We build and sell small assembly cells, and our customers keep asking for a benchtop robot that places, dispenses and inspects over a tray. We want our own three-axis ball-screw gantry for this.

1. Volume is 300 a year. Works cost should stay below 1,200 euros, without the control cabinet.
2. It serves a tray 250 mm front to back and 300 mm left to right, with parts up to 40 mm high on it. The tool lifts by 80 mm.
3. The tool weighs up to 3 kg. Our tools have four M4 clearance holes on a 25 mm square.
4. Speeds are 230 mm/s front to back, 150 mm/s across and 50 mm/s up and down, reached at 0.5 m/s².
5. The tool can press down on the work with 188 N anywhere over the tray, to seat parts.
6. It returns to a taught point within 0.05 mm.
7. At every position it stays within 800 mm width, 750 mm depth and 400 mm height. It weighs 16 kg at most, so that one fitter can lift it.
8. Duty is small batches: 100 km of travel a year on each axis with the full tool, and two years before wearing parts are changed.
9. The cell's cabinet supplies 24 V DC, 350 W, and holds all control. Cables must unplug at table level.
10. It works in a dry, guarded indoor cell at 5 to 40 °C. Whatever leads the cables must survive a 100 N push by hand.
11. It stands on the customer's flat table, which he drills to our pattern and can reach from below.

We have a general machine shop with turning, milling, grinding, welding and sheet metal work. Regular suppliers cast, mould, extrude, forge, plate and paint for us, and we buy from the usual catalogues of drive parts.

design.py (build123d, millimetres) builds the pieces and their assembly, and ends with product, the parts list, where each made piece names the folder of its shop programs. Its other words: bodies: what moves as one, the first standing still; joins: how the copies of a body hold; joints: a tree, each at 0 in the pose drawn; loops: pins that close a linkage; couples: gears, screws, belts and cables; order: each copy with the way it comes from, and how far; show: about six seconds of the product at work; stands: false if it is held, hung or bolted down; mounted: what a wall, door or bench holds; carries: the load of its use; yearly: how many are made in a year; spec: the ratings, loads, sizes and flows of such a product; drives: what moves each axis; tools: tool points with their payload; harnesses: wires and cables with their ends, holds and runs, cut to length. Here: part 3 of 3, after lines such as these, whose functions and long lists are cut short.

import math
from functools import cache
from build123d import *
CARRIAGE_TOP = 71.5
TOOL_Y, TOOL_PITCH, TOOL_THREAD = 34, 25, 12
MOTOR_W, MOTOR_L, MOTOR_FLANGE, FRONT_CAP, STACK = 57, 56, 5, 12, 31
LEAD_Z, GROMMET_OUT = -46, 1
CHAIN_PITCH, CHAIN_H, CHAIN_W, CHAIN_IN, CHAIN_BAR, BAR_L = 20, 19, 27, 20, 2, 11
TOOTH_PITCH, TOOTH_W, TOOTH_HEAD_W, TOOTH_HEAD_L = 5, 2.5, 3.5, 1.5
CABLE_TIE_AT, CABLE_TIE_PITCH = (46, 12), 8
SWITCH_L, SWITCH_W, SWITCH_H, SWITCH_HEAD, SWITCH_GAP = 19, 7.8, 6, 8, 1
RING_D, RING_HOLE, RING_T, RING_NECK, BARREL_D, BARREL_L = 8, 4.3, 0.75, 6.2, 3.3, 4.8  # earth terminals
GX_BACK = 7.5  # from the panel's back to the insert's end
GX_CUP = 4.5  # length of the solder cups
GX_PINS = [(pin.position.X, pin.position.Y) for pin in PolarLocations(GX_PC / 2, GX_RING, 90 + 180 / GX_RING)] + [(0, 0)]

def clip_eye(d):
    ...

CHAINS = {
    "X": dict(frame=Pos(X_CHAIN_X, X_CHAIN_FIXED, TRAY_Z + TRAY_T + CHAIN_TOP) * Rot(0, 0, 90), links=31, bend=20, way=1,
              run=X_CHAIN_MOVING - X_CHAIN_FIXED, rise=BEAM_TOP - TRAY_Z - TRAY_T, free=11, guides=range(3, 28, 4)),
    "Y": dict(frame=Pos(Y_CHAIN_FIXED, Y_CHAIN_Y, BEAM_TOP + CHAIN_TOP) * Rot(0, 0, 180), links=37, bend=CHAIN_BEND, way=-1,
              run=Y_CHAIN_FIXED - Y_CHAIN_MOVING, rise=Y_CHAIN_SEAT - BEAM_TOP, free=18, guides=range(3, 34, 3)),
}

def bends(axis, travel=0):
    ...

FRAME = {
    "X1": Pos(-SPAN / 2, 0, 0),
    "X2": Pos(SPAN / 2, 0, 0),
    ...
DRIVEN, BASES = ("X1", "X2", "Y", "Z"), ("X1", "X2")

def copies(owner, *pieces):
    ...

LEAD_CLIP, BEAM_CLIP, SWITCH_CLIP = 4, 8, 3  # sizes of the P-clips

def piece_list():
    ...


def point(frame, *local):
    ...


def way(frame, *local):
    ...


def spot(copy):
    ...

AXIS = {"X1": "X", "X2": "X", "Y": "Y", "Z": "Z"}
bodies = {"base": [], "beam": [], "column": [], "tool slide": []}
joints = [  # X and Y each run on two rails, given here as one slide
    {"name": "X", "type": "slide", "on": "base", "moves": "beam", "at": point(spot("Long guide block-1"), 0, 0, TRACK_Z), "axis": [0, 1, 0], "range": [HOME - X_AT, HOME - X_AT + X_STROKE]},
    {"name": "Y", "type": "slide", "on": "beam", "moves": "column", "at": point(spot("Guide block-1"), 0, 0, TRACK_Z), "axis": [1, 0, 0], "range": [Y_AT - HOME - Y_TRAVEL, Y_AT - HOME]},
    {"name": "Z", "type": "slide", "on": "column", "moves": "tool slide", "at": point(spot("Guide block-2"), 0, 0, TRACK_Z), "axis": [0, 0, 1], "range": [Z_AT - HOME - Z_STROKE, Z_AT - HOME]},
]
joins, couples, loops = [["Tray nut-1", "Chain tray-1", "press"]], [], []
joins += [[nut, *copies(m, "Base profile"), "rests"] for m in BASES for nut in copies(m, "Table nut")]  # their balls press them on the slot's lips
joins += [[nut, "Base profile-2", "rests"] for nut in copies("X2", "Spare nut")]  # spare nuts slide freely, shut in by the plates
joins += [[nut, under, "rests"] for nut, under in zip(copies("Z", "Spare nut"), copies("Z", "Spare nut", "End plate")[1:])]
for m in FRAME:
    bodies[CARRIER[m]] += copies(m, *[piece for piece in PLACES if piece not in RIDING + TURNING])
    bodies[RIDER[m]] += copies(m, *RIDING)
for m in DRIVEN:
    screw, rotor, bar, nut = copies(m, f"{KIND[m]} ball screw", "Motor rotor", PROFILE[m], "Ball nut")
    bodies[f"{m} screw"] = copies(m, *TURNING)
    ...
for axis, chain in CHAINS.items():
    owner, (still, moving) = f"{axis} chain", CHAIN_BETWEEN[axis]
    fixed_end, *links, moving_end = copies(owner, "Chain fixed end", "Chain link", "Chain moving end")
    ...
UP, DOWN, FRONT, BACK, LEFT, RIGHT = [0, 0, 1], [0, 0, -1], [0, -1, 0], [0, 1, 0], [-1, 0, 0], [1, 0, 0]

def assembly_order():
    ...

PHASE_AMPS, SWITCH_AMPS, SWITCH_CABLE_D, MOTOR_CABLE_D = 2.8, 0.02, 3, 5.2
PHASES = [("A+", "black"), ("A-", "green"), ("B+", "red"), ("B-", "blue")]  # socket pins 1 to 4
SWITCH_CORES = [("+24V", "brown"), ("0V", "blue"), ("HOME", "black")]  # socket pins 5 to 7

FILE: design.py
PLUGS = {"motor": "Micro-Fit 2x2", "switch": "JST SM 3"}
# Motors and switches beyond a chain unplug beside their module: the piece that the pair lies on, its middle, and the way on toward the socket
INLINE = {
    ("Y", "motor"): ("Upright-2", [217, 244.5, 117], LEFT), ("Y", "switch"): ("Beam profile-1", [142, 232.3, 103.5], RIGHT),
    ("Z", "motor"): ("Column chain bracket-1", [-2, 170, 286.5], BACK), ("Z", "switch"): ("Column profile-1", [9.3, 148.5, 248], UP),
}


def lead_end(m, unit):
    grommet, switch = copies(m, "Motor grommet", "Home switch")
    if unit == "motor":
        return {"on": grommet, "by": "lead", "at": point(spot(grommet), 0, MOTOR_W / 2 + GROMMET_OUT, LEAD_Z), "out": way(spot(grommet), *BACK), "row": way(spot(grommet), *RIGHT)}
    return {"on": switch, "by": "lead", "at": point(spot(switch), 0, SWITCH_L, SWITCH_H / 2), "out": way(spot(switch), *BACK)}


def plug_end(m, unit, side, mate):
    piece, at, onward = INLINE[m, unit]
    return {"on": piece, "by": PLUGS[unit], "at": at, "out": [side * v for v in onward], "row": BACK if onward == UP else UP, "mates": mate}


def phase_wires(m, to):
    return [[f"{m} {phase}", f"motor.{n}", f"{to}.{n}", f"AWG22 flex {colour}", PHASE_AMPS] for n, (phase, colour) in enumerate(PHASES, 1)]


def switch_cable(m, to, before=0):
    cores = [[f"{m} {net}", str(n), str(before + n), colour, SWITCH_AMPS] for n, (net, colour) in enumerate(SWITCH_CORES, 1)]
    return [{"kind": "3x0.14 robot cable", "d": SWITCH_CABLE_D, "from": "switch", "to": to, "cores": cores}]


def chain_cables(m):
    """What runs in a chain has a PUR jacket and is rated for bends of 4 diameters. The switch cable's screen is soldered to the socket's earth pin."""
    phases = [[f"{m} {phase}", str(n), str(n), colour, PHASE_AMPS] for n, (phase, colour) in enumerate(PHASES, 1)]
    return [
        {"kind": "4x0.34 chain cable, grey", "d": MOTOR_CABLE_D, "from": "motor", "to": "socket", "cores": phases},
        switch_cable(m, "socket", len(PHASES))[0] | {"kind": "3x0.14 screened chain cable, grey", "d": 4},
        {"kind": "1x0.5 chain cable, grey", "d": 3.2, "from": "earth", "to": "socket", "cores": [["PE", "1", str(len(GX_PINS)), "green-yellow"]]},
    ]


def pigtail(m, unit, holds, run):
    """A unit's own lead, cut short and given a plug."""
    return {
        "name": f"{m} {unit} lead", "holds": holds, "runs": [run],
        "ends": {unit: lead_end(m, unit), "plug": plug_end(m, unit, -1, f"{m} harness.{unit}")},
        **({"wires": phase_wires(m, "plug")} if unit == "motor" else {"cables": switch_cable(m, "plug")}),
    }


def harness(m, holds, runs):
    """A module's motor, switch and earth wires, threaded to its socket, soldered and sleeved there."""
    screw, ring, pins = *copies(m, "Earth screw", "Earth ring"), *copies(f"{m} socket", "Socket pins")
    cups = -GX_BACK - GX_CUP
    return {
        "name": f"{m} harness", "holds": holds, "runs": runs,
        "ends": {
            **{unit: plug_end(m, unit, 1, f"{m} {unit} lead.plug") if (m, unit) in INLINE else lead_end(m, unit) for unit in PLUGS},
            "earth": {"on": screw, "drawn": ring, "by": "ring M4", "at": point(spot(ring), RING_NECK + BARREL_L, 0, BARREL_D / 2), "out": way(spot(ring), *RIGHT)},
            "socket": {"on": pins, "by": "solder", "at": point(spot(pins), 0, 0, cups), "out": BACK, "pins": {str(n): point(spot(pins), x, y, cups) for n, (x, y) in enumerate(GX_PINS, 1)}},
        },
        **({"wires": [*phase_wires(m, "socket"), ["PE", "earth.1", f"socket.{len(GX_PINS)}", "AWG20 flex green-yellow"]],
            "cables": switch_cable(m, "socket", len(PHASES))} if m in BASES else {"cables": chain_cables(m)}),
    }


def clip_hold(clip, d, label="clip"):
    return {label: {"by": clip, "at": point(spot(clip), *clip_eye(d)), "along": way(spot(clip), *BACK)}}


def chain_holds(axis, side):
    """The cables are tied to the comb of each end piece."""
    def lane(copy, x):
        return {"at": point(spot(copy), x, side * TOOTH_PITCH, 0), "along": way(spot(copy), *RIGHT)}

    fixed, *links, moving = copies(f"{axis} chain", "Chain fixed end", "Chain link", "Chain moving end")
    ties = {end: {"tie": end, **lane(end, s * CHAIN_PITCH / 2)} for end, s in ((fixed, -1), (moving, 1))}
    return ties | {links[k]: {"by": links[k], **lane(links[k], CHAIN_PITCH / 2)} for k in CHAINS[axis]["guides"]}


def chain_run(axis, side):
    """From the fixed end to the moving end, level with the links' pivots."""
    pieces = copies(f"{axis} chain", "Chain fixed end", "Chain link", "Chain moving end")
    stations, run = [0, *[k + 1 for k in CHAINS[axis]["guides"]], len(pieces) - 1], pieces[:1]
    for a, b in zip(stations, stations[1:]):
        run += [(b - a) * CHAIN_PITCH, *[point(spot(link), CHAIN_PITCH / 2, side * TOOTH_PITCH, 0) for link in pieces[a + 1:b]], pieces[b]]
    return run


def sleeved(*via):
    return {"via": list(via), "cover": "grey sleeve"}


def base_harness(m):
    def past(*points):
        return [point(FRAME[m], *p) for p in points]

    return harness(m, clip_hold(*copies(m, "Lead clip"), LEAD_CLIP), [
        sleeved("motor", 93, *past((4, -42, 15), (33, -6, 17), (33, 11, 19)), "clip") | {"dressed": True},
        sleeved("clip", 80, *past((24, 54, 23), (35, 66, 26), (48, 54, 23)), "socket"),
        ["switch", 80, *past((14, 85, 23), (24, 88, 22), (36, 78, 19), (46, 58, 18)), "socket"],
        ["earth", 46, *past((32, 64, 12), (45, 55, 17)), "socket"],
    ])


def harnesses():
    (tray, bracket), (beam, column) = (copies(f"{axis} chain", "Chain fixed end", "Chain moving end") for axis in CHAINS)
    tie = {"tie": "Column chain bracket-1", "at": point(spot("Column chain bracket-1"), *CABLE_TIE_AT, -MOTOR_CABLE_D / 2), "along": BACK}
    under, behind = copies("Y", "Switch clip")
    return [
        *map(base_harness, BASES),
        pigtail("Y", "motor", clip_hold(*copies("Y", "Lead clip"), LEAD_CLIP), sleeved("motor", 98, [312, 234, 108], [275, 244, 117], "clip", 25, "plug")),
        pigtail("Y", "switch", clip_hold(under, SWITCH_CLIP, "under") | clip_hold(behind, SWITCH_CLIP, "behind"),
                ["switch", 38, "under", 104, [110, 226, 80.5], [89, 232, 91], "behind", 24.1, "plug"]),
        harness("Y", chain_holds("X", 1) | clip_hold("Beam clip-1", BEAM_CLIP), [
            ["motor", 62, "clip"],
            ["switch", 75, "clip"],
            ["earth", 39, "clip"],
            ["clip", 145, [200, 238, 186], [240, 240, 186], [268, 231, 190], bracket],
            chain_run("X", 1),
            [tray, 74, [299, 78, 19], "socket"],
        ]),
        pigtail("Z", "motor", {}, sleeved("motor", 72, [-10, 144, 325], [-4, 151, 298], "plug")),
        pigtail("Z", "switch", clip_hold(*copies("Z", "Switch clip"), SWITCH_CLIP), ["switch", 60, [1, 127, 204], [9, 135, 198], [10, 146, 204], "clip", 20.1, "plug"]),
        harness("Z", chain_holds("X", -1) | chain_holds("Y", -1) | {"tie": tie}, [
            ["motor", 17, "tie", 47, [-5, 212, 290], column],
            ["switch", 126, [12, 160, 282], [17, 186, 292], [13, 213, 293], [-2, 224, 293], column],
            ["earth", 107, [10, 175, 277], [11, 203, 287], [0, 221, 292], column],
            chain_run("Y", -1),
            [beam, 64, [284, 232, 181], bracket],
            chain_run("X", -1),
            [tray, 85, [320, 78, 19], "socket"],
        ]),
    ]


# ---------------------------------------------------------------- at work

# A stepper's torque falls with speed: it gives the peak to 40 mm/s, the rated thrust to 140 mm/s and 110 N at 230 mm/s
THRUST, PEAK_THRUST, PAYLOAD = 188, 560, 3  # N a screw, at 0.33 and 1.0 N m; kg
# Near the ends of the beam the rated thrust tips the nearer base guide with up to 17 N m of the 36 that it bears at rest.
SPEED = {"X": 230, "Y": 150, "Z": 50}
# Pick and place: X, Y and Z at each station
CYCLE = [(0, 0, 0), (0, 0, 45), (130, -120, 45), (130, -120, -10), (130, -120, 30), (-60, 130, 30), (-60, 130, -10), (0, 0, 0)]
CHAIN_STEP = 4


def show():
    steps = []
    for start, end in zip(CYCLE, CYCLE[1:]):
        count = max(1, math.ceil(max(abs(b - a) for a, b in zip(start[:2], end[:2])) / CHAIN_STEP))
        seconds = max(abs(b - a) / speed for a, b, speed in zip(start, end, SPEED.values()))
        for k in range(1, count + 1):
            move = {axis: a + (b - a) * k / count for axis, a, b in zip(SPEED, start, end)}
            for axis, chain in CHAINS.items():
                turns = [now - drawn for now, drawn in zip(bends(axis, move[axis]), bends(axis))]
                move |= {f"{axis} chain link {n + 1}": turns[n] for n in range(chain["free"], chain["links"])}
            steps.append({"move": move, "seconds": seconds / count, "steady": count > 1})
    return steps


product = {
    "name": "Three-axis ball-screw gantry",
    "yearly": 300,
    "pieces": piece_list(),
    "bodies": bodies,
    "joins": joins,
    "joints": joints,
    "couples": couples,
    "loops": loops,
    "drives": [{"joint": AXIS[m], "by": copies(m, "Motor stator", "Motor rotor"), "rated": THRUST, "peak": PEAK_THRUST, "speed": SPEED[AXIS[m]]} for m in DRIVEN],
    "tools": [{"on": "Carriage-4", "at": point(spot("Carriage-4"), 0, TOOL_Y, CARRIAGE_TOP), "payload_kg": PAYLOAD}],
    # The cabinet (left out) holds a fused 24 V 350 W (14.6 A) supply, the controller and four step/direction drivers, each behind a 4 A fuse
    # and set to 2.8 A a phase. Its latching stop button opens the drivers' 24 V. Z has no brake: a relay fed from behind its driver's fuse
    # drops out with any loss of that supply and shorts its windings, so that the rated load sinks by less than 1 mm a second.
    # X1 and X2 take the same steps, and home apart to square the beam.
    # Each module has one GX16-8 socket (5 A a pin): pins 1-4 from its driver to the motor, pins 5-6 a 24 V 0.1 A fused rail to its
    # home switch, pin 7 the switch's NPN output to the controller, pin 8 earth to the module's profile.
    # X1 and X2 are wired on the base; Y passes the base chain, Z both chains.
    "harnesses": harnesses(),
    "order": assembly_order(),
    "show": show(),
    "carries": [{"on": ["Carriage-4"], "newtons": 10 * PAYLOAD}],
    "stands": False,
    "mounted": ["Base profile-1", "Base profile-2"],  # by the user's screws, up through the table into the table nuts
    "spec": {
        "grams": 12400,
        "volts": 24, "watts": 50 * len(DRIVEN),  # an estimate: all motors at rated thrust
        "mates": [["Motor plate-1", "NEMA 23"]],
        "loads": [{"on": "Carriage-4", "newtons": THRUST, "way": UP}],  # the tool pressed on the work
    },
}
